Hand-over note: low-profile lifting mobile robot

I visited a maker of factory transport systems who sells to mid-sized plants. They want a self-driving carrier that goes under a pallet on its stand, lifts it, carries it and sets it down. They expect to sell about 150 a year at a middle price. Cost matters, but a vehicle that stands idle costs their customers more.

**Load and stands**
- Payload 1,000 kg. Its centre may lie 150 mm ahead of or behind the middle, and 500 mm above the deck.
- Some load carriers bear only on four feet, 1,150 x 650 mm apart.
- The stands exist: 1,020 mm clear between the legs, pallet underside 360 mm above the floor. Leave at least 25 mm free on each side and 30 mm above when driving in.
- Lift stroke 100 mm, within 15 s. The pallet must clear its stand by 50 mm.
- A raised load must stay up when power fails.

**Driving**
- At least 0.8 m/s loaded; a controlled stop on the level within 0.6 m.
- Turn on the spot inside a 1,800 mm circle.
- Dry, dusty indoor floors of coated concrete, 5 to 40 °C. Ramps up to 3 degrees; sills up to 5 mm, taken at a run.
- People walk in the same aisles, so it will be assessed to ISO 3691-4.

**Energy and service**
- 12 hours between charges, moving about half the time and loaded for half of that.
- The plants' chargers give 50 V. It must charge unattended, and also by hand.
- Robot under 400 kg, for the service lifts on site.
- The battery must come out from above, without taking the lifting gear apart.

# The design

**1. Fit the stand first**

The stand allows 970 mm of width and 330 mm of height. I take 956 x 318 over the bumpers and the lowered deck, which leaves 32 mm each side and 42 mm above. Raised 100 mm, the deck stands at 418 and the pallet clears its stand by 58 mm. Length is 1,350 mm.

I budget 290 kg for the robot, but stock plate may bring it to 330 kg. Wheels and drives are therefore sized at 1,330 kg (13.05 kN), and tipping at the lighter figure.

**2. Two driven wheels at mid-length**

A single steered wheel would turn the robot about its far axle. With that axle 485 mm from the middle, the front corner sweeps a circle of about 2,450 mm. Two wheels on the centre line, steered by their difference in speed, need 1,580 mm.

**3. Keep the drive wheels loaded**

Four casters steady the robot, so six wheels meet an uneven floor. A rigid frame could hang its drive wheels in the air at a sill. Springs that press the wheels down with 3 kN under full load would carry nearly the whole empty robot.

I link each drive wheel to a front caster by a rocker, and hang the rear casters on a cross beam with a central pivot. The chassis then rests on three points, and wheel load follows payload.

- The rocker pivots 245 mm ahead of the axle. The drive wheels bear about a third of a centred load.
- The pivots are also the forward tipping line. With the load 150 ahead, 9.81 x 95 + 2.84 x 245 = 1,630 N m, less some 60 for the rockers' own weight, holds the rear down. A 1 m/s² stop, with the load's centre 818 above the pivots, takes about 850. Pivots at 200 mm would leave 1,060 at most, or 20% in hand. Even with pivots at 245, a stop on wheel brakes of 3.2 N m would take about 1,490 and leave only some 5%, too thin under a raised load. The brakes are therefore of 1.6 N m, and take about 800. They still pull 2 x 1.6 x 32 / 0.1 = 1,020 N against the ramp's 680, but a power-off stop on a ramp gets longer.
- At the foot of a 3 degree ramp the rocker swings 2.0 degrees. A pin in a slot stops it at 2.8. Urethane buffers come in first.
- The S355 stub has a 34.9 mm journal. In a 1 m/s² stop with the load ahead it carries up to 5.9 kN at 69 mm from its shoulder: 407 N m, or 97 MPa, and some 220 at its 1.5 mm root fillet, of the 325 at which S355 this thick yields. A cross web between the stubs takes their bending.
- The worst caster load on the motors comes in a 1 m/s² reversing stop with the load aft: (5.50 + 1.14 + 1.21) / 2 = 3.9 kN, about 400 kg on a 450 kg caster. Brakes of 3.2 N m could take it to nearly the full 450; those of 1.6 stop it at (1,020 + 160) / 1,330 = 0.89 m/s², and stay under 3.9 kN.

**4. Wheel drives**

A 3 degree ramp needs 13.05 x sin 3° plus 1.2% drag, or 0.84 kN: 42 N m per wheel. Starting at 1 m/s² on the level needs 74 N m. A 2.39 N m servo through a 32:1 planetary gearbox is rated at 65 N m, with a 130 N m peak. At 3,000 rpm the 200 mm wheel runs at 0.98 m/s.

The gearbox shaft floats in a spline, and two taper roller bearings carry the wheel. Servo and gearbox are 255 mm long in line. The left and right units leave 34 mm between them, so the battery goes behind them.

**5. Lift with four screws and one chain**

A scissor with its arms at 15 degrees would need 13 / tan 15° = 49 kN of thrust for 13 kN of lift, and would fill the battery's bay. Four separate lift motors would need synchronising, and one failure would tilt the deck.

Four Tr 24 x 3 screws stand on a 730 x 370 pattern, joined by one 06B chain.

- Torque: 13,000 x 0.003 / (2π x 0.29) = 21 N m. The servo and its 12:1 reducer give 27.
- Speed: 250 rpm x 3 mm = 12.5 mm/s.
- Chain pull: 21.4 / 0.0259 = 830 N, against 8.9 kN to break it.
- The 2.4 degree lead angle locks itself, so each corner stays up without chain or brake.
- Four 25 mm posts in bronze bushes take side load. Rubber cushions keep the deck's tilt off the nuts.

Posts and carriers meet the deck through wide holes and are fastened last, so two large weldments never have to match closely.

**6. A deck that opens**

A 4.76 mm top lies on box-section rails and cross tubes. A 1,060 x 492 panel opens it, and the battery lifts out between two cross tubes. A 9.53 mm doubler and a bar under each corner carry a rack's foot. A foot bears 2.45 kN under a centred load, and 3.3 kN in a stop with the load 150 off the middle. Beyond the lift plate each rail then takes 3.3 kN x 165 mm = 545 N m, or about 96 MPa of the 235 its S235 bears before it yields.

**7. Power, cables and people**

A 50 V, 50 Ah battery, put to sleep at 10%, gives 187 W on average over 12 hours. Sliding contacts under the base charge it unattended, and a rear socket by hand; both stay dead until their contactors close.

Two scanners at opposite corners see 270 degrees each. They, two stop buttons and both bumpers feed a two-channel safety controller. Motor cables have slack for the rockers. Deck cables hang in loops for the stroke, on the side away from the battery's power lead.

**8. Making 150 a year**

- Chassis, deck and covers: laser-cut, press-braked, rolled or sawn steel, welded and powder coated. This needs no dedicated tools but welding jigs, and bends share a few radii.
- Lift pads: faced and bored in one set-up, then bolted on shims, because a weldment is not flat enough for screws and guides.
- Shafts, hubs and bearing blocks: turned, with bearing seats and journals ground where needed.
- Tyres: urethane moulded on the wheel centre.
- Bumper rails: extruded aluminium, bent.
- Camera bezel: nylon powder printing, because it combines slopes, ledges and a camera seat.
- Bought: servos, gearboxes, screws and nuts, chain, bearings, casters, battery, scanners and controls.

**9. Assembly and service**

1. Weld and coat the chassis. Shim the lift pads level; fit servo drives, buffers and beam pin.
2. Build each wheel drive on its rocker and slide it on its stub. Fit hoods, beam and casters.
3. Drop in screws, guides and gearmotor. Level the nuts, thread the open chain, close its link and tension it.
4. Fit power units, electronics tray and cables, then covers and bumpers.
5. Lower the deck, clamp the posts, drop in the battery and close the panel.

For a battery change, remove twelve panel screws and four battery screws, and unplug three leads. The rear cover comes off by four screws and opens the fuse box.

**10. Check against the brief**

| Target | Verdict |
|---|---|
| 1,000 kg, offset 150 | To be tested: in a 1 m/s² stop the 19.05 mm lift plate sees 4.0 kN x 55 mm / 2,298 mm³ = 96 MPa at its screw holes, of the 225 at which S235 this thick yields. A plate of 12.7 mm would see 215 of 235 |
| Four-foot carriers | To be tested at the corner welds |
| Gaps at the stand | Met: 32 and 42 mm |
| Stroke 100, 50 clear | Met: 58 mm clear |
| Lift in 15 s | To be tested: the first 88 mm take 7 s, so the slowed last 12 mm must run at 1.6 mm/s or more |
| Load stays up | Met by the screws' lead angle, 2.4 degrees against the friction angle of about 6 that 29% efficiency implies; motor brake as second means, with 1.6 N m against 13,000 x 0.003 / (2π x 12) = 0.52 if nothing rubbed |
| 0.8 m/s | Met on the level: 0.98 m/s, held to 0.8 when loaded. Missed on ramps, at 0.5: this stays open until the buyer says whether it will do; if not, grip and power-off braking there must be improved |
| Stop in 0.6 m | To be tested: from 0.98 m/s, 0.48 m at 1 m/s² leaves 0.12 s to react, and needs the grip; from 0.8 m/s, 0.46 m at 0.7 m/s² leaves 0.18 s |
| 1,800 circle | Met: 1,580 |
| 3 degree ramp | Torque and swing met; grip to be tested |
| 5 mm sill | To be tested, at a run only |
| Dust, 5 to 40 °C | To be tested; seals and wipers guard the wheel bearings and posts |
| ISO 3691-4 | To be assessed |
| 12 hours | Not shown: of the 187 W, units that stay on are rated at 86, which leaves 101 for driving, lifts, brakes and losses. Add these up for the brief's duty before release, and enlarge the battery if they need more; then test |
| 50 V, two ways to charge | Both ways met, by contacts and socket. The voltage is open: a lithium-ion battery of 50 V nominal fills only above 50 V, so ask the buyer for the chargers' end voltage and match the cells to it |
| Under 400 kg | Met on the estimate of 290 to 330; weigh the first |
| Battery from above | Met |
| Middle price | Not costed |

Weak spots that remain:

- **Grip.** With the load aft the drive wheels bear about 3.2 kN. A motor stop at 1 m/s² would need friction of about 0.37 before weight shifts. Under a load the controller therefore holds the drives to 0.8 m/s and stops them at 0.7 m/s², which asks for 0.24 on the level. Power-off brakes of 3.2 N m would pull 2.05 kN and ask for 0.64; those of 1.6 ask for 0.32, and on dust the tyres may still slide. On ramps the controller holds the robot to 0.5 m/s: downhill the brakes have 1,020 + 160 - 680 = 500 N left to slow 1,330 kg, and take 0.33 m, where 0.8 m/s would take 0.85. A motor stop at 0.7 m/s² would there ask for (930 + 680 - 160) / 3,200 = 0.45, so on ramps the motors stop it at 0.4 m/s², which asks for 0.33 and takes 0.31 m. The scanners' fields are set from stops measured on a dusty floor, and no robot is released before that.
- **Sills.** Starting against a 5 mm sill, the loaded rear casters need about 3.6 kN. The drives peak at 2.6 kN, so only momentum carries them over.

design.py (build123d, millimetres) builds the pieces and their assembly, and ends with product, the parts list, where each made piece names the folder of its shop programs. Its other words: bodies: what moves as one, the first standing still; joins: how the copies of a body hold; joints: a tree, each at 0 in the pose drawn; stops: copies that meet at the end of a range; couples: gears, screws, belts and cables; rolls: how it runs on the floor; cables: drawn only; order: each copy with the way it comes from, and how far; show: about six seconds of the product at work; along: threaded on before the wire is fixed; bends: pressed aside as the other moves; carries: the load of its use; yearly: how many are made in a year; spec: the ratings, loads, sizes and flows of such a product; drives: what moves each axis; tools: tool points with their payload. Part 1 of 5:

FILE: design.py
"""Low-profile lifting mobile robot, 1000 kg: two driven wheels on rockers, four casters, and a deck that four lead screws raise 100 mm."""

import math

from build123d import *


# Stock: gauge sheet and inch plate, each with its inside bend radius
THIN, THIN_R = 1.52, 2
SKIN = 1.9
SHEET, SHEET_R = 3.04, 4
PLATE, PLATE_R = 4.76, 6.35
WEB, WEB_R = 6.35, 10
DOUBLER = 9.53
PAD = 12.7
ARM = 19.05
PITCH = {3: 0.5, 4: 0.7, 5: 0.8, 6: 1, 8: 1.25, 10: 1.5, 12: 1.75}  # ISO metric coarse
CLEAR = {3: 3.4, 4: 4.5, 5: 5.5, 6: 6.6, 8: 9, 10: 11}
SUNK = 2.24  # ISO 10642 head, in diameters
CLINCH = {3: (4.2, 6.3, 1.5), 4: (5.4, 7.9, 2)}  # self-clinching nuts: hole, body, height
RIVET_NUT = (6, 7, 9)  # M4 with a reduced head: hole, head, length when set
WELD_NUT = {6: (11, 5), 12: (19, 10)}  # DIN 929: across flats, height
LEAD_IN = 0.5
SLIP = 0.03  # off a spigot
RUN = 0.09  # off a shaft that runs in a bush; pressing the bush in takes half of it
BEARING_GRIP, BUSH_GRIP, RUBBER_GRIP = 0.02, 0.06, 0.025  # interference; the last as a share of the diameter
BOTH = (1, -1)

# Body
LENGTH, WIDTH, HEIGHT = 1350, 956, 318
BUMPER = 20
BODY_X, BODY_Y, BODY_R = LENGTH / 2 - BUMPER, WIDTH / 2 - BUMPER, 76
CORNER_X, CORNER_Y = BODY_X - BODY_R, BODY_Y - BODY_R
BODY_Z, SHOULDER_Z = 37, 181
WALL_H = SHOULDER_Z - SKIN - BODY_Z
SEAM_X, SEAM_Z, SEAM_R, SEAM_GAP = 502, 150, 6, 0.6
SIDE_SCREW = (490, 81)  # x, z
END_SCREWS = ((255, 83), (367, 95))  # y, z
LENS_Z, LENS_H, LENS_MARGIN, LENS_T, LENS_LAP = 95.5, 23, 4, 3, 6  # the margin in degrees
GRILLE_Z, GRILLE_PITCH, GRILLE_ROWS, GRILLE_D = 106, (19.5, 14.5), 5, 4
SLIT_AT, SLIT = (-43, 63), (40, 2.5)
BUMPER_X, BUMPER_NOSE = 505, 7
RAIL_T, RAIL_ROOT, RAIL_FACE = 4, 11, 13  # dovetail that the bumper clips on
RAIL_SCREW_X, RAIL_SCREW_YS, TAIL_D = 555, (120, 330), 7

# Control recess and plate; s runs up the slope
RECESS_Z, RECESS_TILT, RECESS_X, RECESS_MOUTH_X = 144, 25, 236, 253
RECESS_RISE = SHOULDER_Z - SKIN - RECESS_Z
RECESS_RUN = RECESS_RISE / math.tan(math.radians(RECESS_TILT))
RECESS_SLOPE = math.hypot(RECESS_RISE, RECESS_RUN)
PANEL_S, PANEL_L, PANEL_W, PANEL_EDGE = 36.5, 452, 62, 5.5
PANEL_SCREW_X = 219
PANEL_SCREWS = [(PANEL_SCREW_X * k / 2, PANEL_EDGE - PANEL_W / 2) for k in range(-2, 3)] + [(PANEL_SCREW_X * k, PANEL_W / 2 - PANEL_EDGE) for k in range(-1, 2)]
CONTROL_PITCH, CONTROL_HOLE = 61, 22.3  # IEC 60947-5-1, 22 mm controls
CONTROL_XS = [CONTROL_PITCH * k for k in range(-3, 4)]
HEAD_RING_R, HEAD_RING_W = 11, 1.5  # the shallow ring in the stop button's head
SEAT_OPENING = (410, 38)

# Camera notch
NOTCH_Z, NOTCH_Y, NOTCH_MOUTH_Y, NOTCH_TILT = 153, 77, 85, 15
NOTCH_RISE = SHOULDER_Z - SKIN - NOTCH_Z
NOTCH_RUN = NOTCH_RISE * math.tan(math.radians(NOTCH_TILT))
WINDOW_S, WINDOW_L, WINDOW_W, WINDOW_T, WINDOW_LEDGE, WINDOW_SUNK = 15, 80, 20, 2, 2, 1.5
BEZEL_SCREW_X, SHOULDER_SCREW_Y = 611, 291
SHOULDER_STAND, SHOULDER_STAND_SCREWS = (40, 28), [(-31, 11 * s) for s in BOTH]  # width and flanges; screws, from the shoulder's
BEZEL_D, BEZEL_W, BEZEL_H, BEZEL_WALL = 49, 184, 32, 2
CAMERA, CAMERA_SCREW_Y, CAMERA_BACK = (25, 90, 25), 22.5, 37

# Neck and scanners
NECK_X, NECK_Y, NECK_CUT = 565.5, 371, 63.5
NECK_PLAY = 3  # the cover slides up the neck, past its screws, for service
NECK_Z, NECK_H, NECK_FLANGE = 165, 113, 20  # the lowered deck leaves a finger 25 over the neck
NECK_SEAM_X, NECK_TAB_X, NECK_SCREW_X, NECK_SCREW_ZS = 496, 480, 490, (194, 261)
NECK_FOOT_YS, NECK_FOOT_Z = (-132, -44, 44, 132), 185
NECK_HOLE_Z, NECK_HOLE_GAP, NECK_HOLE_D = 244, 39, 6
SCANNER_AT, SCANNER_Z = (6.5, 3.5), 142  # along and across the diagonal, from the corner's centre
SCANNER_SLOT_W, SCANNER_SLOT_END = 96, 52
SCANNER_BODY, SCANNER_BACK, SCANNER_H, SCANNER_D = (102, 92, 34), 58, 80, 83
SCANNER_SCREWS = [(-20, 22 * s) for s in BOTH]

# Deck
DECK_Y, DECK_R, RIM_H = 410, 84, 33
DECK_UNDER = HEIGHT - PLATE
HATCH_X, HATCH_Y, HATCH_GAP = 530, 246, 0.5
HATCH_SCREW_XS, HATCH_SCREW_Y = (277, 520), 228
HATCH_SCREWS = [(s * x, y) for s in BOTH for x in HATCH_SCREW_XS for y in (-HATCH_SCREW_Y, 0, HATCH_SCREW_Y)]
HANDLE_SPOTS, HANDLE_THREAD = [(s * HATCH_SCREW_XS[0], 0) for s in BOTH], 6  # two screw holes are tapped for T-handles that lift the panel out
RIB_X, RIB_L = 90, 423
PANE_X, PANE, PANE_T, PANE_GAP, PANE_LEDGE = 597, (78, 114), 4.5, 0.3, 7
OBLONG_Y, OBLONG = 342.5, (97, 18)
TUBE_W, TUBE_H, TUBE_WALL, TUBE_R = 50.8, 38.1, 2.3, 4.5
RAIL_Y, RAIL_L, OUTRIGGER_L, TUBE_WAY, TUBE_WAY_OFF, TUBE_WAY_DOWN = 240, 1092, 90, 14, -30, 13
RAIL_WALL, RAIL_R = 3.2, 6  # the rails are of heavier section
# A rack's foot, 2.45 kN, may stand on each corner. Only a flat doubler passes over the neck; a bar in line with the last cross tube carries it
CORNER_PLATE_XS, CORNER_PLATE_Y, CORNER_BAR_H, CORNER_BAR_L, CORNER_MITRE = (488, 600), 351, 25.4, 62, 45
FRAME_Z, RAIL_EDGE = DECK_UNDER - TUBE_H, RAIL_Y + TUBE_W / 2
SKIRT_X, SKIRT_Y, SKIRT_CUT, SKIRT_H, SKIRT_FLANGE, SKIRT_WAY = 553, 363.5, 56, 136, 26, 16
SKIRT_Z, SKIRT_PAD = DECK_UNDER - WEB, 20
SKIRT_SCREW_OUT, SKIRT_SCREW_XS, SKIRT_SCREW_YS, SKIRT_TAB_YS = 16, (-420, 0, 420), (-190, 190), (80, 250)
ANTENNA, ANTENNA_SCREW_Y = (24, 90, 12), 63
SENSOR, SENSOR_SCREW_X, SENSOR_EYE = (40, 16, 10), 30, (44, 18)

# Chassis
BASE_Z = 27
BASE_TOP = BASE_Z + PLATE
COVER_PLAY, COVER_HOLE = 0.1, CLEAR[5]  # each end wall is drawn against its own flange; wide holes take up the welding
SIDE_PLAY, COVER_PAD = 1.5, (5, 20, 2)  # the side walls pass clear of their flanges, and are screwed on sponge washers
FLANGE_X, FLANGE_Y = BODY_X - SKIN - COVER_PLAY, BODY_Y - SKIN - SIDE_PLAY
END_FLANGE_Y, END_FLANGE_Z, END_GAP_Y, END_GAP_Z = 380, 106, 238, 60
TAIL_GAP, NUT_GAP = 30, 16  # in each end flange, so that the bumper's lead and its rail's nuts come away with the cover
SIDE_FLANGE_XS, SIDE_FLANGE_Z, SILL_X, SILL_Z = (440, 540), 93, 116, 52  # the sill backs the side wall, and a rocker slides out over it
WHEEL_WELL_X, WHEEL_WELL_Y, CASTER_WELL_D = 106, 257, 156
HOOD_X, HOOD_Z, HOOD_CUT, HOOD_FOOT = WHEEL_WELL_X + 1, 218, 56, 21  # what drips from a wheel's hood falls through the well
HOOD_YS, HOOD_BACK, HOOD_CHEEK_Z = (258, 294, 356, 374), 30, 160  # its rear wall reaches in to the web, its roof stops 6 short of the skirt, and its legs reach out under the neck
HOOD_SCREWS = [(s * (HOOD_X + 12), y) for s in BOTH for y in (310, 360)]
WEB_Y, WEB_TOP, WEB_FLANGE_Y = 250, 210, 293
WEB_H = WEB_TOP - BASE_TOP
BULKHEAD_XS, BULKHEAD_H = (305, 425), WEB_H - WEB_R - WEB
BULKHEAD_Y = WEB_Y - WEB / 2
STUB_BULKHEAD_Z = 128  # the servo drives' cables, and a driver for their screws, pass over it
PORT_W, PORT_ZS, PORT_DIP = 90, (58, 158), (42, 88)  # the gearbox swings in it and its flange masks it; the dip's radius and centre height
HORN_X = 500  # the webs reach over the rear beam and are its stops
HORN_TIE, HORN_TIE_AT = (40, 180), (-475, 198)
WEB_WINDOWS = [((155, 115), (80, 110)), ((388, 148), (50, 60))]  # centre (x, z), size
BULKHEAD_WINDOW = ((150, 148), (140, 56))  # centre (y, z), size
JIG_HOLES = [(s * y, z) for s in BOTH for y, z in ((70, 55), (200, 105))]  # locate an end bulkhead in its jig, then take cable ties
CHAIN_WAY_YS, CHAIN_WAY_Z = (62, 226), 54
HAND_WAY = (84, 46)  # behind each screw's sprocket, to lay the chain on
SHELF_W, SHELF_L, EYE_AT, EYE_HOLE = 260, 78, (470, 60), 13  # weld nuts for M12 lifting eyes
STAND_XS, STAND_YS, STAND_Z = (-224, -80), (110, 185), 72  # a battery stand on each side of the chain's tensioner

# Running gear
WHEEL_D, WHEEL_W, TRACK, TYRE_T = 200, 60, 650, 8
AXLE_Z = WHEEL_D / 2
# A rocker's stub stands midway between drive wheel and caster: the wheel takes half its load, and the rear casters stay down in a stop on the brakes
PIVOT_X, PIVOT_Z, ROCKER_SWING = 245, AXLE_Z, 2.8  # 12 mm each way at the drive wheel
BEAM_Z, BEAM_SWING = 135, 2.5
CASTER_X, CASTER_Y, CASTER_H, CASTER_D, CASTER_TRAIL = 485, 340, 103, 75, 25
CASTER_PLATE, CASTER_HOLES, CASTER_SLOT_END = (114, 102, 5), (76.2, 76.2), (92.1, 66.7)  # 4 x 4.5 inch caster plate, slotted from 3 x 3 to 3 5/8 x 2 5/8
CASTER_PAD_YS = (266, 392)
ARM_Y, ARM_LOBE_R, ARM_BELLY_X, ARM_BELLY_Z, ARM_TOP = 272, 62, 360, 55, 165
ARM_WINDOW = ((135, 3), (110, 36))  # centre, from the wheel's axis, and size
STOP_PIN_D, STOP_PIN_L, STOP_PIN_AT = 34.925, 44, (335, PIVOT_Z)  # 1 3/8 inch bar; ends a rocker's swing once a buffer has given 3 to 4
STOP_SLOT = (STOP_PIN_D + 2 * (STOP_PIN_AT[0] - PIVOT_X) * math.sin(math.radians(ROCKER_SWING)), 37)  # height, width; the pin seats in its round ends
BOSS_D, BOSS_L, BOSS_Y, BOSS_PLAY = 55, 100, 266, 0.3
BUSH = (35, 39, 26, 47, 2)  # bore, outside, length, flange, flange thickness
STUB_D, STUB_SPIGOT = 75, (20, 5)  # a jig holds the two stubs in line to 0.2 for welding
PIN_D, PIN_PLAY, END_FLOAT = 47.625, 0.3, 0.3  # 1 7/8 inch bar; its seats are bored singly, and a mandrel holds them in line to 0.2 for welding
JOURNAL_L, JOURNAL_ROOT = BOSS_L + 2 * BUSH[4] + END_FLOAT, 1.5
KEEPER, KEEPER_BITE, KEEPER_SCREWS, DRIVER_WAY = (64, 30), 5, (20, 18), 12
KEEPER_SLOT = (DOUBLER + END_FLOAT, KEEPER_BITE + 0.5)  # width, depth; the pin bears in its seat, clear of the keeper's edge
CAP_D, CAP_T, END_THREAD = 47, 10, 20
# Six buffers of 380 N/mm hang from the webs' flanges. The beam's two always press on it, and resist roll; a rocker's two stand just clear of it
BUFFER_DS, BUFFER_H, BUFFER_Y, BUFFER_PRELOAD, BUFFER_GAPS = (30, 19), 50, 278, 0.3, (8, 3)  # the gaps over a rocker: front, rear
BUFFER_XS, BUFFER_Z = (CASTER_X, 125), WEB_TOP - WEB - BUFFER_H
BEAM_TOP, BEAM_TOP_Y, BEAM_LAND, BEAM_LAND_YS = 178, 130, BUFFER_Z + BUFFER_PRELOAD, (235, 300)
HORN_Z = BEAM_Z + (BEAM_LAND - BEAM_Z) / math.cos(math.radians(BEAM_SWING)) + (WEB_Y + WEB / 2) * math.tan(math.radians(BEAM_SWING))

# Wheel unit, along its axis from the arm's inner face
REGISTER_D, HUB_FLANGE_D, HUB_FLANGE_T, HUB_PCD, HUB_D, HUB_BOLTS = 80, 116, 12, 100, 82, 6
TAPER = (40, 68, 19, 14.5)  # 32008: bore, outside, width, cup width
TAPER_AT, HUB_SHOULDER, HUB_SHOULDER_D, HUB_SPIGOT = 16, 4, 61, 5
TAPER_END = TAPER_AT + 2 * TAPER[2] + HUB_SHOULDER
CONE_SEAT_D, CUP_SEAT_D = TAPER[0] + BEARING_GRIP, TAPER[1] - BEARING_GRIP  # m6 and N7
SEAL = (50, 68, 8)
SHAFT_CAP_W, SHAFT_CAP_WALL, SHAFT_CAP_SUNK = 7, 1.5, 1
HUB_END = TAPER_END + 1 + SEAL[2]
WHEEL_NUT = (40, 1.5, 58, 9)  # KM8: thread, pitch, outside, width
SHAFT_START, SHAFT_FLANGE_D, SHAFT_FLANGE_T, SHAFT_PILOT, SHAFT_HOLLOW_D, SHAFT_KEYED = 6, 84, 10, 6, 28, 40
WHEEL_FACE = HUB_END + 2 + SHAFT_FLANGE_T
WHEEL_PCD, WHEEL_WEB, WHEEL_RIM, WHEEL_DISH_D, TYRE_EDGE = 68, 10, 8, 90, 3
WHEEL_AT = TRACK / 2 - WHEEL_W / 2 - ARM_Y
SPLINES, SPLINE, SPLINE_PLAY, OUTPUT_L = 6, (18, 22, 5), (0.5, 0.4, 0.08), 42  # ISO 14, 6 x 18 x 22 x 5; greased, it bears on its flanks only and floats
GEARBOX_L, GEAR_RATIO = 110, 32
SERVO, SERVO_SPIGOT, SERVO_PCD, SERVO_SHAFT = 80, 70, 90, (19, 35)  # 750 W servo flange
SERVO_STEPS = (10, 92, 120, 145)  # ends of flange, stator, brake and encoder

# Lift
STROKE = 100
OVERRUN = 2  # from each end of the stroke to its stop
SCREW_X, SCREW_Y, GUIDE_Y = 365, 185, 98
PAD_TOP = 96
LIFT_PAD, FACING = (110, 490), 0.7
PAD_UNDER = PAD_TOP - PAD + FACING
PAD_LUG, PAD_SHIM = 26, (8.4, 20, 1)  # the shims are peeled until both pads lie level within 0.05
LUG_X = (BULKHEAD_XS[1] - BULKHEAD_XS[0] - WEB - PAD_LUG) / 2
PAD_BOLTS = [(x, s * y) for x, y in ((-LUG_X, 125), (-LUG_X, 231), (LUG_X, 125)) for s in BOTH]
LIFT_PLATE_W, LIFT_PLATE_Z, SCREW_WAY = 90, FRAME_Z - ARM, 30
# Tr 24 x 3, ISO 2904. Its lead angle of 2.4 degrees locks itself, so each screw holds its corner of the deck without chain or brake
SCREW_D, SCREW_LEAD, SCREW_L, SCREW_Z, SCREW_END_D, SCREW_KEY = 24, 3, 190, 112, 17, (5, 20)
SCREW_LAND, SCREW_RUN_OUT = 10, 5  # a plain shoulder under the thread bears on the collar; the groove between them
NUT_D, NUT_L, NUT_FLANGE, NUT_FLAT, NUT_FLANGE_T, NUT_PCD, NUT_ANGLES = 40, 51, 62, 48, 10, 51, (0, 45, 135, 180, 225, 315)  # bronze nut with the DIN 69051 flange
CARRIER_D, CARRIER_L, CARRIER_BORE, CARRIER_THREAD = 63, 96, 34, 15
CUSHION_T, CARRIER_BOLT, CARRIER_WAY, CARRIER_ANGLES = 9.53, (8, 30, 11), 11, (0, 180)  # ISO 7379 shoulder screws in wide holes keep a carrier from turning
WASHER = (8.4, 16, 1.6)
NUT_Z = FRAME_Z + WASHER[2] - CARRIER_BOLT[1] - CARRIER_L
THRUST = (20, 47, 14)  # 7204 B: bore, outside, width
COLLAR_D, COLLAR_T = 30, 6
SCREW_NUT = (20, 1, 32, 6)  # KM4
BLOCK_D, BLOCK_FLANGE_D, BLOCK_FLANGE_T, BLOCK_PCD, BLOCK_FLOOR, BLOCK_THROAT = 62, 92, 10, 78, 6, 40
POST_D, POST_L, POST_THREAD = 25, 209, 18
BALL_WASHER, POST_GAP, POST_WAY = (10.5, 21, 6.2), 0.7, 14  # DIN 6319 C and D, M10: a post is clamped as it stands, up to 2 mm and 3 degrees off the lift plate
POST_WASHER, STOP_RING = (36, 8), (36, 3)  # diameter, thickness
GUIDE_D, GUIDE_FLANGE_D, GUIDE_FLANGE_T, GUIDE_PCD, GUIDE_WELL_D, GUIDE_BORE = 46, 74, 12, 60, 39, 28
GUIDE_BUSH, GUIDE_PILOT, WIPER_T = (32, 25), 5, 5
GUIDE_H = LIFT_PLATE_Z - STOP_RING[1] - OVERRUN - PAD_TOP
GUIDE_WELL = LIFT_PLATE_Z - POST_L + STOP_RING[1] + STROKE + OVERRUN - PAD_TOP
CHAIN_Z, CHAIN_PITCH, CHAIN_ROLLER, CHAIN_INSIDE, CHAIN_W, CHAIN_H = 40, 9.525, 6.35, 5.72, 13.5, 8.26  # ISO 606 06B-1
LINK_PIN, LINK_CLIP, LINK_AT = (3.28, 14.1, 4.5), (17, 6.5, 0.6), (-240, 210)  # the connecting link, closed in the open battery bay
TEETH, TOOTH_T, SPROCKET_TIP_D, SPROCKET_HUB_D, SPROCKET_L = 17, 5.3, 55.3, 40, 25
SPROCKET_R = CHAIN_PITCH / 2 / math.sin(math.pi / TEETH)
MOTOR_X, IDLER_X = 100, -267
WEAR_TAPE = (470, 25, 1)  # the long runs of the chain slide on it
WEAR_PATCH, WEAR_PATCH_AT = (40, 60, 1), ((215, 84), (-332, 115))  # and the slanted runs on these
GUARD_W, GUARD_R, GUARD_TIP, GUARD_SCREWS = 76, 31, 16, (26, 88)
OUTPUT_D, OUTPUT_KEY = 20, 6  # DIN 6885
REDUCER_FLANGE, REDUCER_SPIGOT, REDUCER_BOLT, REDUCER_UP, REDUCER_OUT, LIFT_RATIO = 90, 60, 36, 90, 85, 12
BRIDGE_Z, BRIDGE_L, BRIDGE_Y, BRIDGE_FOOT_Y, BRIDGE_SCREWS, BRIDGE_PAD_W = 75, 104, 70, 110, (90, 196), 30
SLIDER, SLIDER_SCREW_AT, SLIDER_PAD = [(-22, 25), (15, 85), (90, 85), (105, 22), (130, 22)], (-200, 70), 24
SLIDER_TRAVEL = (-8, 40)  # back to fit the chain; on to take up 2% of wear
JACK_PAD_X, JACK_TAB, JACK_TAB_X, JACK_L = -176, (30, 18), 112, 70
SWITCH_Z, SWITCH_BRACKET, SWITCH_GAP, SWITCH_X = 130, (60, 150, 36), 2, 370
FLAG, FLAG_SCREW_Y = (100, 36, 24), 35  # width, foot, target

# Electrics
TRAY_XS, TRAY_Y, TRAY_LIP, TRAY_LIP_Y, TRAY_SCREWS = (-50, 240), 290, 22, 236, [(x, 278 * s) for x in (-30, 215) for s in BOTH]
TRAY_TOP = WEB_TOP + SHEET
TIE_Y, TIE_Z, TIE_HOLES = -206, WEB_TOP - 14, 22  # where the deck's cables are tied to the tray, on the side away from the battery's leads
BATTERY, BATTERY_X, BATTERY_EAR, BATTERY_SCREWS = (190, 300, 194), sum(STAND_XS) / 2, (25, 4), [(x, 163 * s) for x in (-210, -94) for s in BOTH]  # lifts out through the deck
END_CARRIER_W, END_CARRIER_Z, END_CARRIER_FOOT, END_CARRIER_SCREWS, STATION_YS = 300, 197, 38, (24, (-135, 0, 135)), (-95, 0, 95)
STAND_AT, STAND_W, STAND_SHELF, STAND_TOE, STAND_SCREWS = 36, 70, 72, (18, 128), [(-5, 57 * s) for s in BOTH]  # corner stands
LAMP_BOARD, LAMP_SCREW_Y, BOARD_T, BOARD_SPACER = (64, 26), 27, 1.6, (6, 6)
MAIN_BOARD, MAIN_BOARD_AT, MAIN_BOARD_EDGE = (190, 90), (180, 135), 5
SOCKET_PITCH, SOCKET_ROW, SOCKET_H = 16, 30, 10  # the interface board's two rows of sockets
SOCKET_NAMES = (("24V IN", "COMPUTER", "ROUTER", "SAFETY", "COMPUTER CAN", "BATTERY CAN", "LAMP RR", "DECK", "LAMP RL", "K3 COIL", "K4 COIL"),
                ("PANEL", "SPEAKER", "READER", "LIFT DOWN", "LIFT UP", "LAMP FR", "LAMP FL", "RIGHT DRIVE", "LIFT DRIVE", "LEFT DRIVE"))
SOCKETS = {name: (SOCKET_PITCH * (k - (len(row) - 1) / 2), s * SOCKET_ROW) for s, row in zip(BOTH, SOCKET_NAMES) for k, name in enumerate(row)}
MAIN_BOARD_HOLES = [(x * (MAIN_BOARD[0] / 2 - MAIN_BOARD_EDGE), y * (MAIN_BOARD[1] / 2 - MAIN_BOARD_EDGE)) for x in (-1, 0, 1) for y in BOTH]
CHARGE_X, CHARGE_BLOCK, CHARGE_WINDOW, CHARGE_SCREWS = -492, (110, 180, 14), (90, 140), (84, 160)
CONTACT, CONTACT_Y, CONTACT_SUNK, CONTACT_R = (70, 36, 15), 40, 2, 5  # 8 below the base plate: the dock's shoes give 4, and pass 4 clear of the steel
CONTACT_RAMP, CONTACT_RAMP_ANGLE = 6, 30
SLEEVE, SLEEVE_HOLE = (8.4, 14, CHARGE_BLOCK[2] - CONTACT_SUNK), 14.5  # contact and cable lug are clamped through metal only
DUCT, DUCT_WALL, DUCT_AT, DUCT_SCREW_X = (170, 40, 40), 1.5, (338, 275), 50
READER_HOLE, STRAP_AT = 50, (-110, -60)
EAR, EAR_T, PLUG_L = 12, 3, 12  # mounting ears and plugs of the electric units

# Electric units: length, width, height, the face with the plugs, and each plug's diameter
COMPUTER = (180, 110, 50, "side", [10] * 6)
SAFETY = (240, 70, 24, "top", [10] * 17)
ROUTER = (175, 70, 35, "side", [10] * 8)
IMU = (36, 36, 20, "side", [10])
DRIVE = (130, 100, 32, "top", [16, 16, 12, 10, 10])
FUSE_BOX = (140, 50, 40, "top", [20] * 5)
CONTACTOR = (66, 44, 50, "top", [18, 18, 10])
PRECHARGE = (90, 44, 30, "top", [10] * 3)
DIODES = (60, 44, 30, "top", [12] * 4)
BUS_BLOCK = (110, 40, 30, "top", [18, 16, 16, 16])
CONVERTER = (160, 90, 40, "top", [14, 14])
READER = (70, 70, 100, "top", [10, 10])
SPEAKER = (60, 70, 40, "side", [8, 8])
ISOLATOR = (60, 70, 55, "side", [18, 18])
CHARGE_SOCKET = (60, 70, 55, "side", [20, 8])
EDGE_SOCKET = (20, 24, 16, "side", [6.5, 6.5])  # M5 plugs, which pass the bumper's cable hole
JUNCTION = (58, 40, 20, "side", [8] * 5)


# Places

def sin(degrees):
    return math.sin(math.radians(degrees))


def cos(degrees):
    return math.cos(math.radians(degrees))


def around(pcd, angles):
    return [(pcd / 2 * cos(a), pcd / 2 * sin(a)) for a in angles]


def four(x, y):
    return [(x, y), (-x, y), (-x, -y), (x, -y)]


def ear_screws(unit):
    return [(s * (unit[0] + EAR) / 2, 0) for s in BOTH]


def plugs(unit):
    """Where each plug of an electric unit stands on its case, pointing along its own z."""
    length, width, height, face, sizes = unit
    if length < 14 * len(sizes):  # a small box has its plugs on both sides
        half = (len(sizes) + 1) // 2
        return [Location((20 * (k % half - (half - 1) / 2), (1 if k < half else -1) * width / 2, height / 2), (-90 if k < half else 90, 0, 0)) for k in range(len(sizes))]
    xs = [length / len(sizes) * (k - (len(sizes) - 1) / 2) for k in range(len(sizes))]
    return [Location((x, 0, height)) if face == "top" else Location((x, width / 2, height / 2), (-90, 0, 0)) for x in xs]


def at(place, x, y, z=0):
    return (place * Pos(x, y, z)).position


def flat(place, spots):
    """Spots on something that stands on a level plate, as that plate's x and y."""
    return [tuple(at(place, x, y))[:2] for x, y in spots]


DIAGONALS, SIXTHS = range(45, 360, 90), range(30, 360, 360 // HUB_BOLTS)
TURNS = [Rot(0, 0, 0), Rot(0, 0, 180)]  # front and rear, or left and right
DOWN = Rot(180, 0, 0)
FLIPS = [Rot(0, 0, 0), Rot(0, 180, 0), Rot(0, 0, 180), DOWN]  # turned over, a flat piece is its own mirror image
CORNERS = [Location((x, y, 0), (0, 0, a)) for (x, y), a in zip(four(CORNER_X, CORNER_Y), DIAGONALS)]  # x points out along the diagonal
SCANNERS = [corner * Pos(*SCANNER_AT, SCANNER_Z) for corner in CORNERS[::2]]
LAMPS = [corner * Location(Plane((STAND_AT, 0, LENS_Z), (0, 1, 0), (1, 0, 0))) for corner in CORNERS]
SEATS = [turn * Location((0, SKIN - BODY_Y, RECESS_Z), (RECESS_TILT, 0, 0)) for turn in TURNS]
PANELS = [seat * Pos(0, PANEL_S, THIN) for seat in SEATS]
BEZEL = Pos(BODY_X - SKIN, 0, SHOULDER_Z - SKIN)
WINDOW = Plane((0, 0, -NOTCH_RISE), (0, 1, 0), (cos(NOTCH_TILT), 0, sin(NOTCH_TILT))).location * Pos(0, WINDOW_S)
CAMERA_AT = Pos(-CAMERA_BACK, 0, -BEZEL_WALL - CAMERA[2] / 2)
PANES = [turn * Pos(PANE_X, 0, DECK_UNDER) for turn in TURNS]
OBLONGS = [Location((x, y, DECK_UNDER), (0, 0, a + 90)) for (x, y), a in zip(four(PANE_X, OBLONG_Y), DIAGONALS)]
SKIRT_SCREWS = [(x, s * (SKIRT_Y + SKIRT_SCREW_OUT)) for s in BOTH for x in SKIRT_SCREW_XS] + [(s * (SKIRT_X + SKIRT_SCREW_OUT), y) for s in BOTH for y in SKIRT_SCREW_YS]
WHEELS = [turn * Location((0, ARM_Y, AXLE_Z), (-90, 0, 0)) for turn in TURNS]  # z points outward along the axle
BOSSES = [Location((PIVOT_X, s * BOSS_Y, PIVOT_Z), (-90 * s, 0, 0)) for s in BOTH] + [Location((BOSS_L / 2 - CASTER_X, 0, BEAM_Z), (0, -90, 0))]
CASTERS = [Pos(x, y, 0) for x, y in four(CASTER_X, CASTER_Y)]
SCREWS, GUIDES = [Pos(x, y, 0) for x, y in four(SCREW_X, SCREW_Y)], [Pos(x, y, 0) for x, y in four(SCREW_X, GUIDE_Y)]
REDUCER = Location(Plane((MOTOR_X, 0, BRIDGE_Z), (0, 1, 0), (0, 0, -1)))  # its output points down, its input to the left
REDUCER_INPUT = Location((REDUCER_OUT, 0, -REDUCER_UP), (0, -90, 0))
SERVOS = [wheel * Pos(0, 0, -GEARBOX_L) * Rot(0, 0, 180) for wheel in WHEELS] + [REDUCER * REDUCER_INPUT]
KEEPER_UP = PIN_D / 2 - KEEPER_BITE
KEEPER_PLACE = Location(Plane((WEB / 2 - BULKHEAD_XS[1], 0, BEAM_Z + KEEPER_UP), (0, 1, 0), (1, 0, 0)))  # under the rear shelf, which takes the beam's thrust to the webs
KEEPER_HOLES = [(s * KEEPER_SCREWS[0], BEAM_Z + KEEPER_UP + KEEPER_SCREWS[1] - BASE_TOP) for s in BOTH]  # in a bulkhead, as y and z
TRAY_UNITS = [(COMPUTER, Location((15, -130, TRAY_TOP), (0, 0, -90))), (SAFETY, Location((-5, 120, TRAY_TOP), (0, 0, -90))),
              (ROUTER, Location((195, -135, TRAY_TOP), (0, 0, 90))), (IMU, Location((195, 0, TRAY_TOP), (0, 0, 90)))]
MAIN_BOARD_PLACE = Location((*MAIN_BOARD_AT, TRAY_TOP), (0, 0, 90))
DRIVE_YS, DRIVE_Z = (164, -164, 0), 140  # left wheel, right wheel, lift
DRIVES = [Location(Plane((BULKHEAD_XS[0] - WEB / 2, y, DRIVE_Z), (0, -1, 0), (-1, 0, 0))) for y in DRIVE_YS]
BASE_UNITS = [(FUSE_BOX, Location((THIN - NECK_X - ISOLATOR[2] / 2, 238, BASE_TOP), (0, 0, 90))),  # behind the rear cover, in line with the isolator's plugs
              *[(CONTACTOR, Pos(x, y, BASE_TOP)) for x, y in ((-269, 325), (-174, 325), (-360, 325), (-345, 395))], (PRECHARGE, Pos(-194, 395, BASE_TOP)),
              *[(EDGE_SOCKET, turn * Pos(612, 190, BASE_TOP)) for turn in TURNS],
              (BUS_BLOCK, Pos(135, -160, BASE_TOP)), (CONVERTER, Pos(-270, -350, BASE_TOP)), (DIODES, Location((-275, 396, BASE_TOP), (0, 0, 90))),
              (READER, Location((515, 0, BASE_TOP), (0, 0, 90)))]
SHOULDER_STANDS = [Pos(BEZEL_SCREW_X, s * SHOULDER_SCREW_Y, BASE_TOP) for s in BOTH]
STATIONS = [turn * Location(Plane((NECK_X - THIN, y, GRILLE_Z), (0, 0, s), (1, 0, 0))) for turn, y, s in zip((TURNS[0], TURNS[1], TURNS[1]), (STATION_YS[1], STATION_YS[0], STATION_YS[2]), (1, 1, -1))]
JUNCTION_PLACE = Location((-SCREW_X, 0, FRAME_Z), (0, 0, 90))


# Shapes that many pieces share

def strip(points, thick, radius):
    """Section of a bent sheet along its middle line; radius is the inside one."""
    with BuildSketch() as section:
        with BuildLine():
            FilletPolyline(*points, radius=radius + thick / 2)
        trace(line_width=thick)
    return section.sketch


def half_section(*points):
    """Half the section of a round piece, from radii and heights."""
    with BuildSketch(Plane.XZ) as section:
        Polygon(*points, align=None)
    return section.sketch


def rims(part, *spots):
    """The circular edges about z that have these radii and heights."""
    circles = part.edges().filter_by(GeomType.CIRCLE)
    return [e for e in circles if any(abs(e.radius - r) < 1e-4 and (e.arc_center - Vector(0, 0, z)).length < 1e-4 for r, z in spots)]


def blind_thread(d, depth):
    """A tapped hole down from z = 0, with its core drilled three pitches deeper."""
    core, floor = (d - PITCH[d]) / 2, depth + 3 * PITCH[d]
    with BuildPart() as hole:
        revolve(half_section((0, 0), (0, -floor - core / math.tan(math.radians(59))), (core, -floor), (core, -depth), (d / 2, -depth), (d / 2, 0)), Axis.Z)
    return hole.part


LOW = (Align.CENTER, Align.CENTER, Align.MIN)
HIGH = (Align.CENTER, Align.CENTER, Align.MAX)


# Covers

def lens_opening():
    """What a corner lamp takes out of the wall, about the corner's centre."""
    with BuildPart() as opening:
        with BuildSketch(Plane.XY.offset(LENS_Z - BODY_Z - LENS_H / 2)):
            Polygon((0, 0), *around(4 * BODY_R, (LENS_MARGIN - 45, 45 - LENS_MARGIN)), align=None)
        extrude(amount=LENS_H)
    return opening.part


def side_wall_openings():
    """The control recess, the rear cover's step and the screw holes of a side wall, as x and z."""
    with BuildSketch() as openings:
        low = RECESS_Z - BODY_Z
        Polygon((-RECESS_X, low), (RECESS_X, low), (RECESS_MOUTH_X, WALL_H), (-RECESS_MOUTH_X, WALL_H), align=None)
        with Locations((-SEAM_X, SEAM_Z - BODY_Z)):
            RectangleRounded(2 * BODY_R, 2 * WALL_H, SEAM_R, align=(Align.MAX, Align.MAX))
        with Locations([(s * SIDE_SCREW[0], SIDE_SCREW[1] - BODY_Z) for s in BOTH]):
            Circle(COVER_HOLE / 2)
    return openings.sketch


def end_wall_holes():
    """Screw holes, the seats of the bumper rail's nuts and the bumper's cable hole of an end wall, as y and z."""
    with BuildSketch() as holes:
        with Locations([(s * y, z - BODY_Z) for s in BOTH for y, z in END_SCREWS]):
            Circle(COVER_HOLE / 2)
        with Locations([(s * y, BUMPER / 2) for s in BOTH for y in RAIL_SCREW_YS]):
            Circle(CLINCH[4][0] / 2)
        with Locations((0, BUMPER / 2)):
            Circle(TAIL_D / 2)
    return holes.sketch


def make_main_wall():
    """The right side, the front and both front corners, rolled from one strip."""
    x, y = BODY_X - SKIN / 2, BODY_Y - SKIN / 2
    with BuildPart() as wall:
        extrude(strip([(SEAM_GAP - CORNER_X, -y), (x, -y), (x, y), (SEAM_X, y)], SKIN, BODY_R - SKIN), WALL_H, dir=(0, 0, 1))
        extrude(Plane.XZ.offset(y) * side_wall_openings(), SKIN, both=True, mode=Mode.SUBTRACT)
        with BuildSketch(Plane.YZ.offset(x)):
            add(end_wall_holes())
            low = NOTCH_Z - BODY_Z
            Polygon((-NOTCH_Y, low), (NOTCH_Y, low), (NOTCH_MOUTH_Y, WALL_H), (-NOTCH_MOUTH_Y, WALL_H), align=None)
            with Locations((0, GRILLE_Z - BODY_Z)), GridLocations(*GRILLE_PITCH, GRILLE_ROWS, GRILLE_ROWS):
                Circle(GRILLE_D / 2)
            with Locations((SLIT_AT[0], SLIT_AT[1] - BODY_Z)):
                SlotOverall(*SLIT)
        extrude(amount=SKIN, both=True, mode=Mode.SUBTRACT)
        with Locations(Plane.XZ.location * Pos(RAIL_SCREW_X, BUMPER / 2)):
            Hole(CLINCH[4][0] / 2)
        with Locations(CORNERS[0], CORNERS[3]):
            add(lens_opening(), mode=Mode.SUBTRACT)
    return wall.part


def make_left_wall():
    """The mirror image of the right side"""
    with BuildPart() as wall:
        with BuildSketch():
            with Locations((SEAM_GAP - CORNER_X, 0)):
                Rectangle(CORNER_X - SEAM_GAP + SEAM_X, WALL_H, align=Align.MIN)
            add(side_wall_openings(), mode=Mode.SUBTRACT)
        extrude(amount=SKIN)
    return wall.part


def make_rear_cover():
    """Comes off by four screws, with its bumper, and opens the fuse box to the hand; built facing +x, like the front."""
    x, y = BODY_X - SKIN / 2, BODY_Y - SKIN / 2
    with BuildPart() as cover:
        extrude(strip([(SEAM_X + SEAM_GAP, -y), (x, -y), (x, y), (SEAM_X + SEAM_GAP, y)], SKIN, BODY_R - SKIN), WALL_H, dir=(0, 0, 1))
        with BuildSketch(Plane.XZ):
            with Locations((CORNER_X, 0)):
                Rectangle(2 * BODY_R, WALL_H, align=(Align.MAX, Align.MIN))
            with Locations((SEAM_X + SEAM_GAP, SEAM_Z - BODY_Z - SEAM_GAP)):
                RectangleRounded(2 * BODY_R, 2 * WALL_H, SEAM_R - SEAM_GAP, align=(Align.MIN, Align.MAX), mode=Mode.SUBTRACT)
            with Locations((RAIL_SCREW_X, BUMPER / 2)):
                Circle(CLINCH[4][0] / 2)
        extrude(amount=WIDTH, both=True, mode=Mode.SUBTRACT)
        with BuildSketch(Plane.YZ.offset(x)):
            add(end_wall_holes())
            with Locations([(y, GRILLE_Z - BODY_Z) for y in STATION_YS[::2]]):
                Circle(ISOLATOR[0] / 2)  # for the isolator's knob and the charging plug
        extrude(amount=SKIN, both=True, mode=Mode.SUBTRACT)
        with Locations(CORNERS[0], CORNERS[3]):
            add(lens_opening(), mode=Mode.SUBTRACT)
    return cover.part


def octagon(x, y, cut):
    return [(x, cut - y), (x, y - cut), (x - cut, y), (cut - x, y), (-x, y - cut), (-x, cut - y), (cut - x, -y), (x - cut, -y)]


def make_shoulder():
    with BuildPart() as shoulder:
        with BuildSketch():
            RectangleRounded(2 * BODY_X, 2 * BODY_Y, BODY_R)
            Polygon(*octagon(NECK_X + NECK_PLAY, NECK_Y + NECK_PLAY, NECK_CUT), align=None, mode=Mode.SUBTRACT)
            with Locations([corner * Pos(SCANNER_SLOT_END, SCANNER_AT[1]) for corner in CORNERS[::2]]):
                Rectangle(2 * BODY_R, SCANNER_SLOT_W, align=(Align.MAX, Align.CENTER), mode=Mode.SUBTRACT)
            y = BODY_Y - SKIN
            with Locations(TURNS):
                Polygon((RECESS_MOUTH_X, BODY_Y), (-RECESS_MOUTH_X, BODY_Y), (-RECESS_MOUTH_X, y), (-RECESS_X, y - RECESS_RUN), (RECESS_X, y - RECESS_RUN), (RECESS_MOUTH_X, y), align=None, mode=Mode.SUBTRACT)
            x = BODY_X - SKIN
            Polygon((BODY_X, -NOTCH_MOUTH_Y), (BODY_X, NOTCH_MOUTH_Y), (x, NOTCH_MOUTH_Y), (x - NOTCH_RUN, NOTCH_Y), (x - NOTCH_RUN, -NOTCH_Y), (x, -NOTCH_MOUTH_Y), align=None, mode=Mode.SUBTRACT)
            with Locations((BEZEL_SCREW_X, 0)):
                Circle(CLEAR[3] / 2, mode=Mode.SUBTRACT)
            with Locations([(BEZEL_SCREW_X, s * SHOULDER_SCREW_Y) for s in BOTH]):
                Circle(CLEAR[4] / 2, mode=Mode.SUBTRACT)
        extrude(amount=SKIN)
    return shoulder.part


def make_shoulder_stand():
    """Stands on the base plate and takes one of the shoulder's outer screws, which is its z axis"""
    (width, flange), top = SHOULDER_STAND, SHOULDER_Z - SKIN - BASE_TOP - SHEET / 2
    x = -flange / 2
    with BuildPart() as stand:
        extrude(Plane.XZ * strip([(x - flange, SHEET / 2), (x, SHEET / 2), (x, top), (x + flange, top)], SHEET, SHEET_R), width / 2, both=True)
        Hole(3 / 2)
        with Locations(SHOULDER_STAND_SCREWS):
            Hole(CLEAR[4] / 2)
    return stand.part


def make_panel_seat():
    """The sloping floor of a control recess; its face is z = 0."""
    with BuildPart() as seat:
        with BuildSketch():
            Rectangle(2 * RECESS_X, RECESS_SLOPE, align=(Align.CENTER, Align.MIN))
            with Locations((0, PANEL_S)):
                RectangleRounded(*SEAT_OPENING, 8, mode=Mode.SUBTRACT)
                with Locations(PANEL_SCREWS):
                    Circle(CLINCH[3][0] / 2, mode=Mode.SUBTRACT)
        extrude(amount=-SKIN)
    return seat.part


def cheek_corners(side):
    """The three corners of a recess's end face, for the right recess."""
    y = SKIN - BODY_Y
    return [Vector(side * RECESS_X, y, RECESS_Z), Vector(side * RECESS_X, y + RECESS_RUN, RECESS_Z + RECESS_RISE), Vector(side * RECESS_MOUTH_X, y, RECESS_Z + RECESS_RISE)]


def cheek_place(side):
    a, b, c = cheek_corners(side)
    return Location(Plane(a, b - a, (b - a).cross(c - a))) * Pos(0, 0, 0 if side > 0 else -SKIN)


def make_recess_cheek():
    with BuildPart() as cheek:
        with BuildSketch():
            Polygon(*[tuple(at(cheek_place(1).inverse(), *corner))[:2] for corner in cheek_corners(1)], align=None)
        extrude(amount=SKIN)
    return cheek.part


def control_plate(control_xs):
    with BuildPart() as plate:
        with BuildSketch():
            RectangleRounded(PANEL_L, PANEL_W, 2)
            with Locations([(x, 0) for x in control_xs]):
                Circle(CONTROL_HOLE / 2, mode=Mode.SUBTRACT)
            with Locations(PANEL_SCREWS):
                Circle(CLEAR[3] / 2, mode=Mode.SUBTRACT)
        extrude(amount=-THIN)
    return plate.part


def make_control_plate():
    return control_plate(CONTROL_XS)


def make_stop_plate():
    """The left side's plate has only its stop button"""
    return control_plate(CONTROL_XS[:1])


def make_lamp_lens():
    with BuildPart() as lens:
        with BuildSketch():
            Circle(BODY_R - SKIN)
            Circle(BODY_R - SKIN - LENS_T, mode=Mode.SUBTRACT)
            Polygon((0, 0), *around(4 * BODY_R, (-45, 45)), align=None, mode=Mode.INTERSECT)
        extrude(amount=LENS_H / 2 + LENS_LAP, both=True)
    return lens.part

def make_camera_bezel():
    """Closes the front notch and holds the depth camera; the origin is where wall and shoulder meet inside."""
    with BuildPart() as bezel:
        Box(BEZEL_D, BEZEL_W, BEZEL_H, align=(Align.MAX, Align.CENTER, Align.MAX))
        with BuildSketch(Plane.YZ):
            Polygon((-NOTCH_Y, -NOTCH_RISE), (NOTCH_Y, -NOTCH_RISE), (NOTCH_MOUTH_Y, 0), (-NOTCH_MOUTH_Y, 0), align=None)
        with BuildSketch(Plane.YZ.offset(-NOTCH_RUN)):
            Polygon((-NOTCH_Y, -0.01), (NOTCH_Y, -0.01), (NOTCH_Y, 0), (-NOTCH_Y, 0), align=None)
        loft(ruled=True, mode=Mode.SUBTRACT)
        with Locations((-CAMERA_BACK, 0, -BEZEL_WALL)):
            Box(CAMERA[0] + LEAD_IN, BEZEL_W - 2 * BEZEL_WALL, BEZEL_H, align=(Align.MIN, Align.CENTER, Align.MAX), mode=Mode.SUBTRACT)
        for s, side in zip(BOTH, (Align.MIN, Align.MAX)):
            with Locations((-CAMERA_BACK - 2 * BEZEL_WALL, s * 6, -BEZEL_WALL)):
                Box(BEZEL_D, BEZEL_W, BEZEL_H, align=(Align.MAX, side, Align.MAX), mode=Mode.SUBTRACT)
        with BuildSketch(Plane(WINDOW)):
            SlotOverall(WINDOW_L + 2 * PANE_GAP, WINDOW_W + 2 * PANE_GAP)
        extrude(amount=-WINDOW_SUNK - WINDOW_T, mode=Mode.SUBTRACT)
        with BuildSketch(Plane(WINDOW)):
            SlotOverall(WINDOW_L - 2 * WINDOW_LEDGE, WINDOW_W - 2 * WINDOW_LEDGE)
        extrude(amount=-12, mode=Mode.SUBTRACT)
        with Locations([CAMERA_AT * Location((0, s * CAMERA_SCREW_Y, 0), (0, 90, 0)) for s in BOTH]):
            Hole(CLEAR[3] / 2, 2 * BEZEL_WALL)
        with Locations((BEZEL_SCREW_X - BODY_X + SKIN, 0, 0)):
            Hole(2, 8)  # for an M3 heat-set insert
    return bezel.part


def make_camera_window():
    with BuildPart() as window:
        with BuildSketch():
            SlotOverall(WINDOW_L, WINDOW_W)
        extrude(amount=-WINDOW_T)
    return window.part


def bumper_path(end_x):
    with BuildLine() as path:
        FilletPolyline((end_x, -BODY_Y), (BODY_X, -BODY_Y), (BODY_X, BODY_Y), (end_x, BODY_Y), radius=BODY_R)
    return path.wire()


def rail_section():
    """The dovetail, with x pointing away from the wall."""
    return [(0, -RAIL_ROOT / 2), (RAIL_T, -RAIL_FACE / 2), (RAIL_T, RAIL_FACE / 2), (0, RAIL_ROOT / 2)]


RAIL_HOLES = [Location((RAIL_SCREW_X, s * (BODY_Y + RAIL_T), 0), (-90 * s, 0, 0)) for s in BOTH] + [Location((BODY_X + RAIL_T, s * y, 0), (0, 90, 0)) for s in BOTH for y in RAIL_SCREW_YS]


def make_bumper_rail():
    start = BUMPER_X + RAIL_T
    with BuildPart() as rail:
        with BuildSketch(Plane((start, -BODY_Y, 0), (0, -1, 0), (1, 0, 0))):
            Polygon(*rail_section(), align=None)
        sweep(path=bumper_path(start))
        with Locations(RAIL_HOLES):
            Hole(CLEAR[4] / 2, RAIL_T)
            Cone(0, SUNK * 4 / 2, SUNK * 4 / 2, align=HIGH, mode=Mode.SUBTRACT)
        with Locations(Location((BODY_X, 0, 0), (0, 90, 0))):
            Hole(TAIL_D / 2, 2 * RAIL_T)
    return rail.part


def make_neck_side():
    """Its outer face is z = 0; a flange under the shoulder stiffens it"""
    with BuildPart() as side:
        extrude(Plane.YZ * strip([(NECK_H, THIN / 2), (THIN / 2, THIN / 2), (THIN / 2, -NECK_FLANGE)], THIN, THIN_R), NECK_SEAM_X, both=True)
        with Locations([(s * NECK_SCREW_X, z - NECK_Z) for s in BOTH for z in NECK_SCREW_ZS]):
            Hole(CLEAR[3] / 2)
    return side.part


def make_neck_end():
    """An end of the neck with its chamfers, and tabs that lie behind the sides."""
    x, y, cut = NECK_X - THIN / 2, NECK_Y - 1.5 * THIN, NECK_CUT - 1.1 * THIN
    with BuildPart() as end:
        extrude(strip([(NECK_TAB_X, -y), (x - cut, -y), (x, cut - y), (x, y - cut), (x - cut, y), (NECK_TAB_X, y)], THIN, THIN_R), NECK_H, dir=(0, 0, 1))
        with Locations([Location((NECK_SCREW_X, 0, z - NECK_Z), (90, 0, 0)) for z in NECK_SCREW_ZS]):
            Hole(CLINCH[3][0] / 2)
        with Locations([Location((x, foot, NECK_FOOT_Z - NECK_Z), (0, 90, 0)) for foot in NECK_FOOT_YS]):
            Hole(CLEAR[3] / 2, THIN)
        with Locations(Plane((x - cut / 2, cut / 2 - y, NECK_HOLE_Z - NECK_Z), (1, 1, 0), (1, -1, 0))), GridLocations(NECK_HOLE_GAP, 0, 2, 1):
            Hole(NECK_HOLE_D / 2, THIN)
    return end.part


# Deck

def make_deck_plate():
    with BuildPart() as plate:
        with BuildSketch():
            RectangleRounded(2 * BODY_X, 2 * DECK_Y, DECK_R)
            RectangleRounded(2 * (HATCH_X + HATCH_GAP), 2 * (HATCH_Y + HATCH_GAP), 2 + HATCH_GAP, mode=Mode.SUBTRACT)
            with Locations([Pos(0, 0, -DECK_UNDER) * pane for pane in PANES]):
                RectangleRounded(PANE[0] + 2 * PANE_GAP, PANE[1] + 2 * PANE_GAP, 1 + PANE_GAP, mode=Mode.SUBTRACT)
            with Locations([Pos(0, 0, -DECK_UNDER) * oblong for oblong in OBLONGS]):
                SlotOverall(OBLONG[0] + 2 * PANE_GAP, OBLONG[1] + 2 * PANE_GAP, mode=Mode.SUBTRACT)
        extrude(amount=PLATE)
    return plate.part


def make_centre_panel():
    with BuildPart() as panel:
        with BuildSketch():
            RectangleRounded(2 * HATCH_X, 2 * HATCH_Y, 2)
        extrude(amount=PLATE)
        with Locations([(x, y, PLATE) for x, y in HATCH_SCREWS]):
            CounterSinkHole(CLEAR[4] / 2, SUNK * 4 / 2, counter_sink_angle=90)
        with Locations(HANDLE_SPOTS):
            Hole(HANDLE_THREAD / 2)
    return panel.part


def make_deck_rim():
    """Half the rim, with its upper edge at z = 0; the two butt welds are ground flush."""
    x, y = BODY_X - SHEET / 2, DECK_Y - SHEET / 2
    with BuildPart() as rim:
        extrude(strip([(0, -y), (x, -y), (x, y), (0, y)], SHEET, DECK_R - SHEET), RIM_H - PLATE, dir=(0, 0, -1))
    return rim.part


def make_radio_window():
    with BuildPart() as window:
        with BuildSketch():
            RectangleRounded(*PANE, 1)
        extrude(amount=PANE_T)
    return window.part


def make_sensor_window():
    with BuildPart() as window:
        with BuildSketch():
            SlotOverall(*OBLONG)
        extrude(amount=PANE_T)
    return window.part


def make_radio_frame():
    """Ledge under a radio window, with the antenna's threads"""
    with BuildPart() as frame:
        with BuildSketch():
            RectangleRounded(PANE[0] + PANE_LEDGE, 2 * (ANTENNA_SCREW_Y + 2 * PANE_LEDGE), 4)
            RectangleRounded(PANE[0] - 2 * PANE_LEDGE, PANE[1] - 2 * PANE_LEDGE, 4, mode=Mode.SUBTRACT)
            with GridLocations(0, 2 * ANTENNA_SCREW_Y, 1, 2):
                Circle(3 / 2, mode=Mode.SUBTRACT)
        extrude(amount=-PLATE)
    return frame.part


def make_corner_plate():
    """Doubles a corner of the deck from the rail out to the rim, and is the ledge under its sensor window, whose centre is the origin"""
    near, far = CORNER_PLATE_XS
    corners = [(near, RAIL_EDGE), (far, RAIL_EDGE), (far + 2 * DECK_R, RAIL_EDGE + 2 * DECK_R), (near + 2 * DECK_R, CORNER_PLATE_Y + 2 * DECK_R), (near, CORNER_PLATE_Y)]
    with BuildPart() as plate:
        with BuildSketch():
            with Locations((-PANE_X, -OBLONG_Y)):
                RectangleRounded(2 * (BODY_X - SHEET), 2 * (DECK_Y - SHEET), DECK_R - SHEET)
                Polygon(*corners, align=None, mode=Mode.INTERSECT)
            with Locations(Location((0, 0, 0), OBLONGS[0].orientation)):
                RectangleRounded(*SENSOR_EYE, 3, mode=Mode.SUBTRACT)
                with GridLocations(2 * SENSOR_SCREW_X, 0, 2, 1):
                    Circle(3 / 2, mode=Mode.SUBTRACT)
        extrude(amount=DOUBLER / 2, both=True)
    return plate.part


def make_corner_bar():
    """Flat bar that runs along x from the rail, under a corner plate; it is mitred to clear the skirt"""
    skew = TUBE_W / 2 * math.tan(math.radians(CORNER_MITRE))
    with BuildPart() as bar:
        with BuildSketch():
            Polygon((0, -TUBE_W / 2), (CORNER_BAR_L - skew, -TUBE_W / 2), (CORNER_BAR_L + skew, TUBE_W / 2), (0, TUBE_W / 2), align=None)
        extrude(amount=CORNER_BAR_H / 2, both=True)
    return bar.part


def deck_tube(length, screws=(), way=False, wall=TUBE_WALL, r=TUBE_R):
    """Box section along x, its top at z = 0, drilled for the centre panel's rivet nuts"""
    with BuildPart() as tube:
        with BuildSketch(Plane.YZ), Locations((0, -TUBE_H / 2)):
            RectangleRounded(TUBE_W, TUBE_H, r)
            RectangleRounded(TUBE_W - 2 * wall, TUBE_H - 2 * wall, r - wall, mode=Mode.SUBTRACT)
        extrude(amount=length / 2, both=True)
        for spot in screws:
            with Locations(spot):
                CounterSinkHole(RIVET_NUT[0] / 2, RIVET_NUT[1] / 2, 2 * wall, 90)
        if way:
            with Locations(Location((TUBE_WAY_OFF, 0, -TUBE_WAY_DOWN), (90, 0, 0))):
                Hole(TUBE_WAY / 2)
    return tube.part


def make_deck_rail():
    return deck_tube(RAIL_L, [(x, y - RAIL_Y) for x, y in HATCH_SCREWS if y > 0], wall=RAIL_WALL, r=RAIL_R)


def make_deck_cross_tube():
    return deck_tube(2 * RAIL_Y - TUBE_W, [(0, 0)], way=True)


def make_deck_outrigger():
    return deck_tube(OUTRIGGER_L)


def make_panel_rib():
    """Stitched under the centre panel, and lifts out with it"""
    return deck_tube(RIB_L)


def make_lift_plate():
    """Lies on two cushions and is clamped to two posts, all through wide holes, so that nothing in the welded deck has to fit"""
    with BuildPart() as plate:
        with BuildSketch():
            RectangleRounded(LIFT_PLATE_W, 2 * RAIL_Y + TUBE_W - 2 * TUBE_R - 8, 6)
        extrude(amount=ARM)
        with GridLocations(0, 2 * SCREW_Y, 1, 2):
            Hole(SCREW_WAY / 2)
            with Locations(around(NUT_PCD, CARRIER_ANGLES)):
                Hole(CARRIER_WAY / 2)
        with GridLocations(0, 2 * GUIDE_Y, 1, 2):
            Hole(POST_WAY / 2)
        with GridLocations(0, 2 * FLAG_SCREW_Y, 1, 2):
            Hole(4 / 2)
    return plate.part


def make_skirt_pad():
    """Welded under the deck, so that no screw shows on top"""
    with BuildPart() as pad:
        with BuildSketch():
            RectangleRounded(SKIRT_PAD, SKIRT_PAD, 3)
        extrude(amount=WEB)
        Hole(4 / 2)
    return pad.part


def make_skirt_side():
    """Hangs from the deck inside the neck; its flange's top is z = 0, the wall's outside y = 0"""
    with BuildPart() as skirt:
        extrude(Plane.YZ * strip([(-THIN / 2, -SKIRT_H), (-THIN / 2, -THIN / 2), (SKIRT_FLANGE, -THIN / 2)], THIN, THIN_R), SKIRT_X - SKIRT_CUT - 2, both=True)
        with Locations([(x, SKIRT_SCREW_OUT) for x in SKIRT_SCREW_XS]):
            Hole(CLEAR[5] / 2)
    return skirt.part


def make_skirt_end():
    """The wall's outside is x = 0; it stops short of the deck where the cables pass"""
    y = SKIRT_Y - SKIRT_CUT
    with BuildPart() as skirt:
        wings = [(-SKIRT_CUT, -SKIRT_Y + THIN), (-THIN / 2, -y + THIN / 2), (-THIN / 2, y - THIN / 2), (-SKIRT_CUT, SKIRT_Y - THIN)]
        extrude(Plane.XY.offset(-SKIRT_H) * strip(wings, THIN, THIN_R), SKIRT_H - SKIRT_WAY - 8, dir=(0, 0, 1))
        tab = strip([(-THIN / 2, -2 * SKIRT_WAY), (-THIN / 2, -THIN / 2), (SKIRT_FLANGE, -THIN / 2)], THIN, THIN_R)
        for s in BOTH:
            extrude(Plane.XZ.offset(s * sum(SKIRT_TAB_YS) / 2) * tab, (SKIRT_TAB_YS[1] - SKIRT_TAB_YS[0]) / 2, both=True)
        with Locations([(SKIRT_SCREW_OUT, y) for y in SKIRT_SCREW_YS]):
            Hole(CLEAR[5] / 2)
    return skirt.part
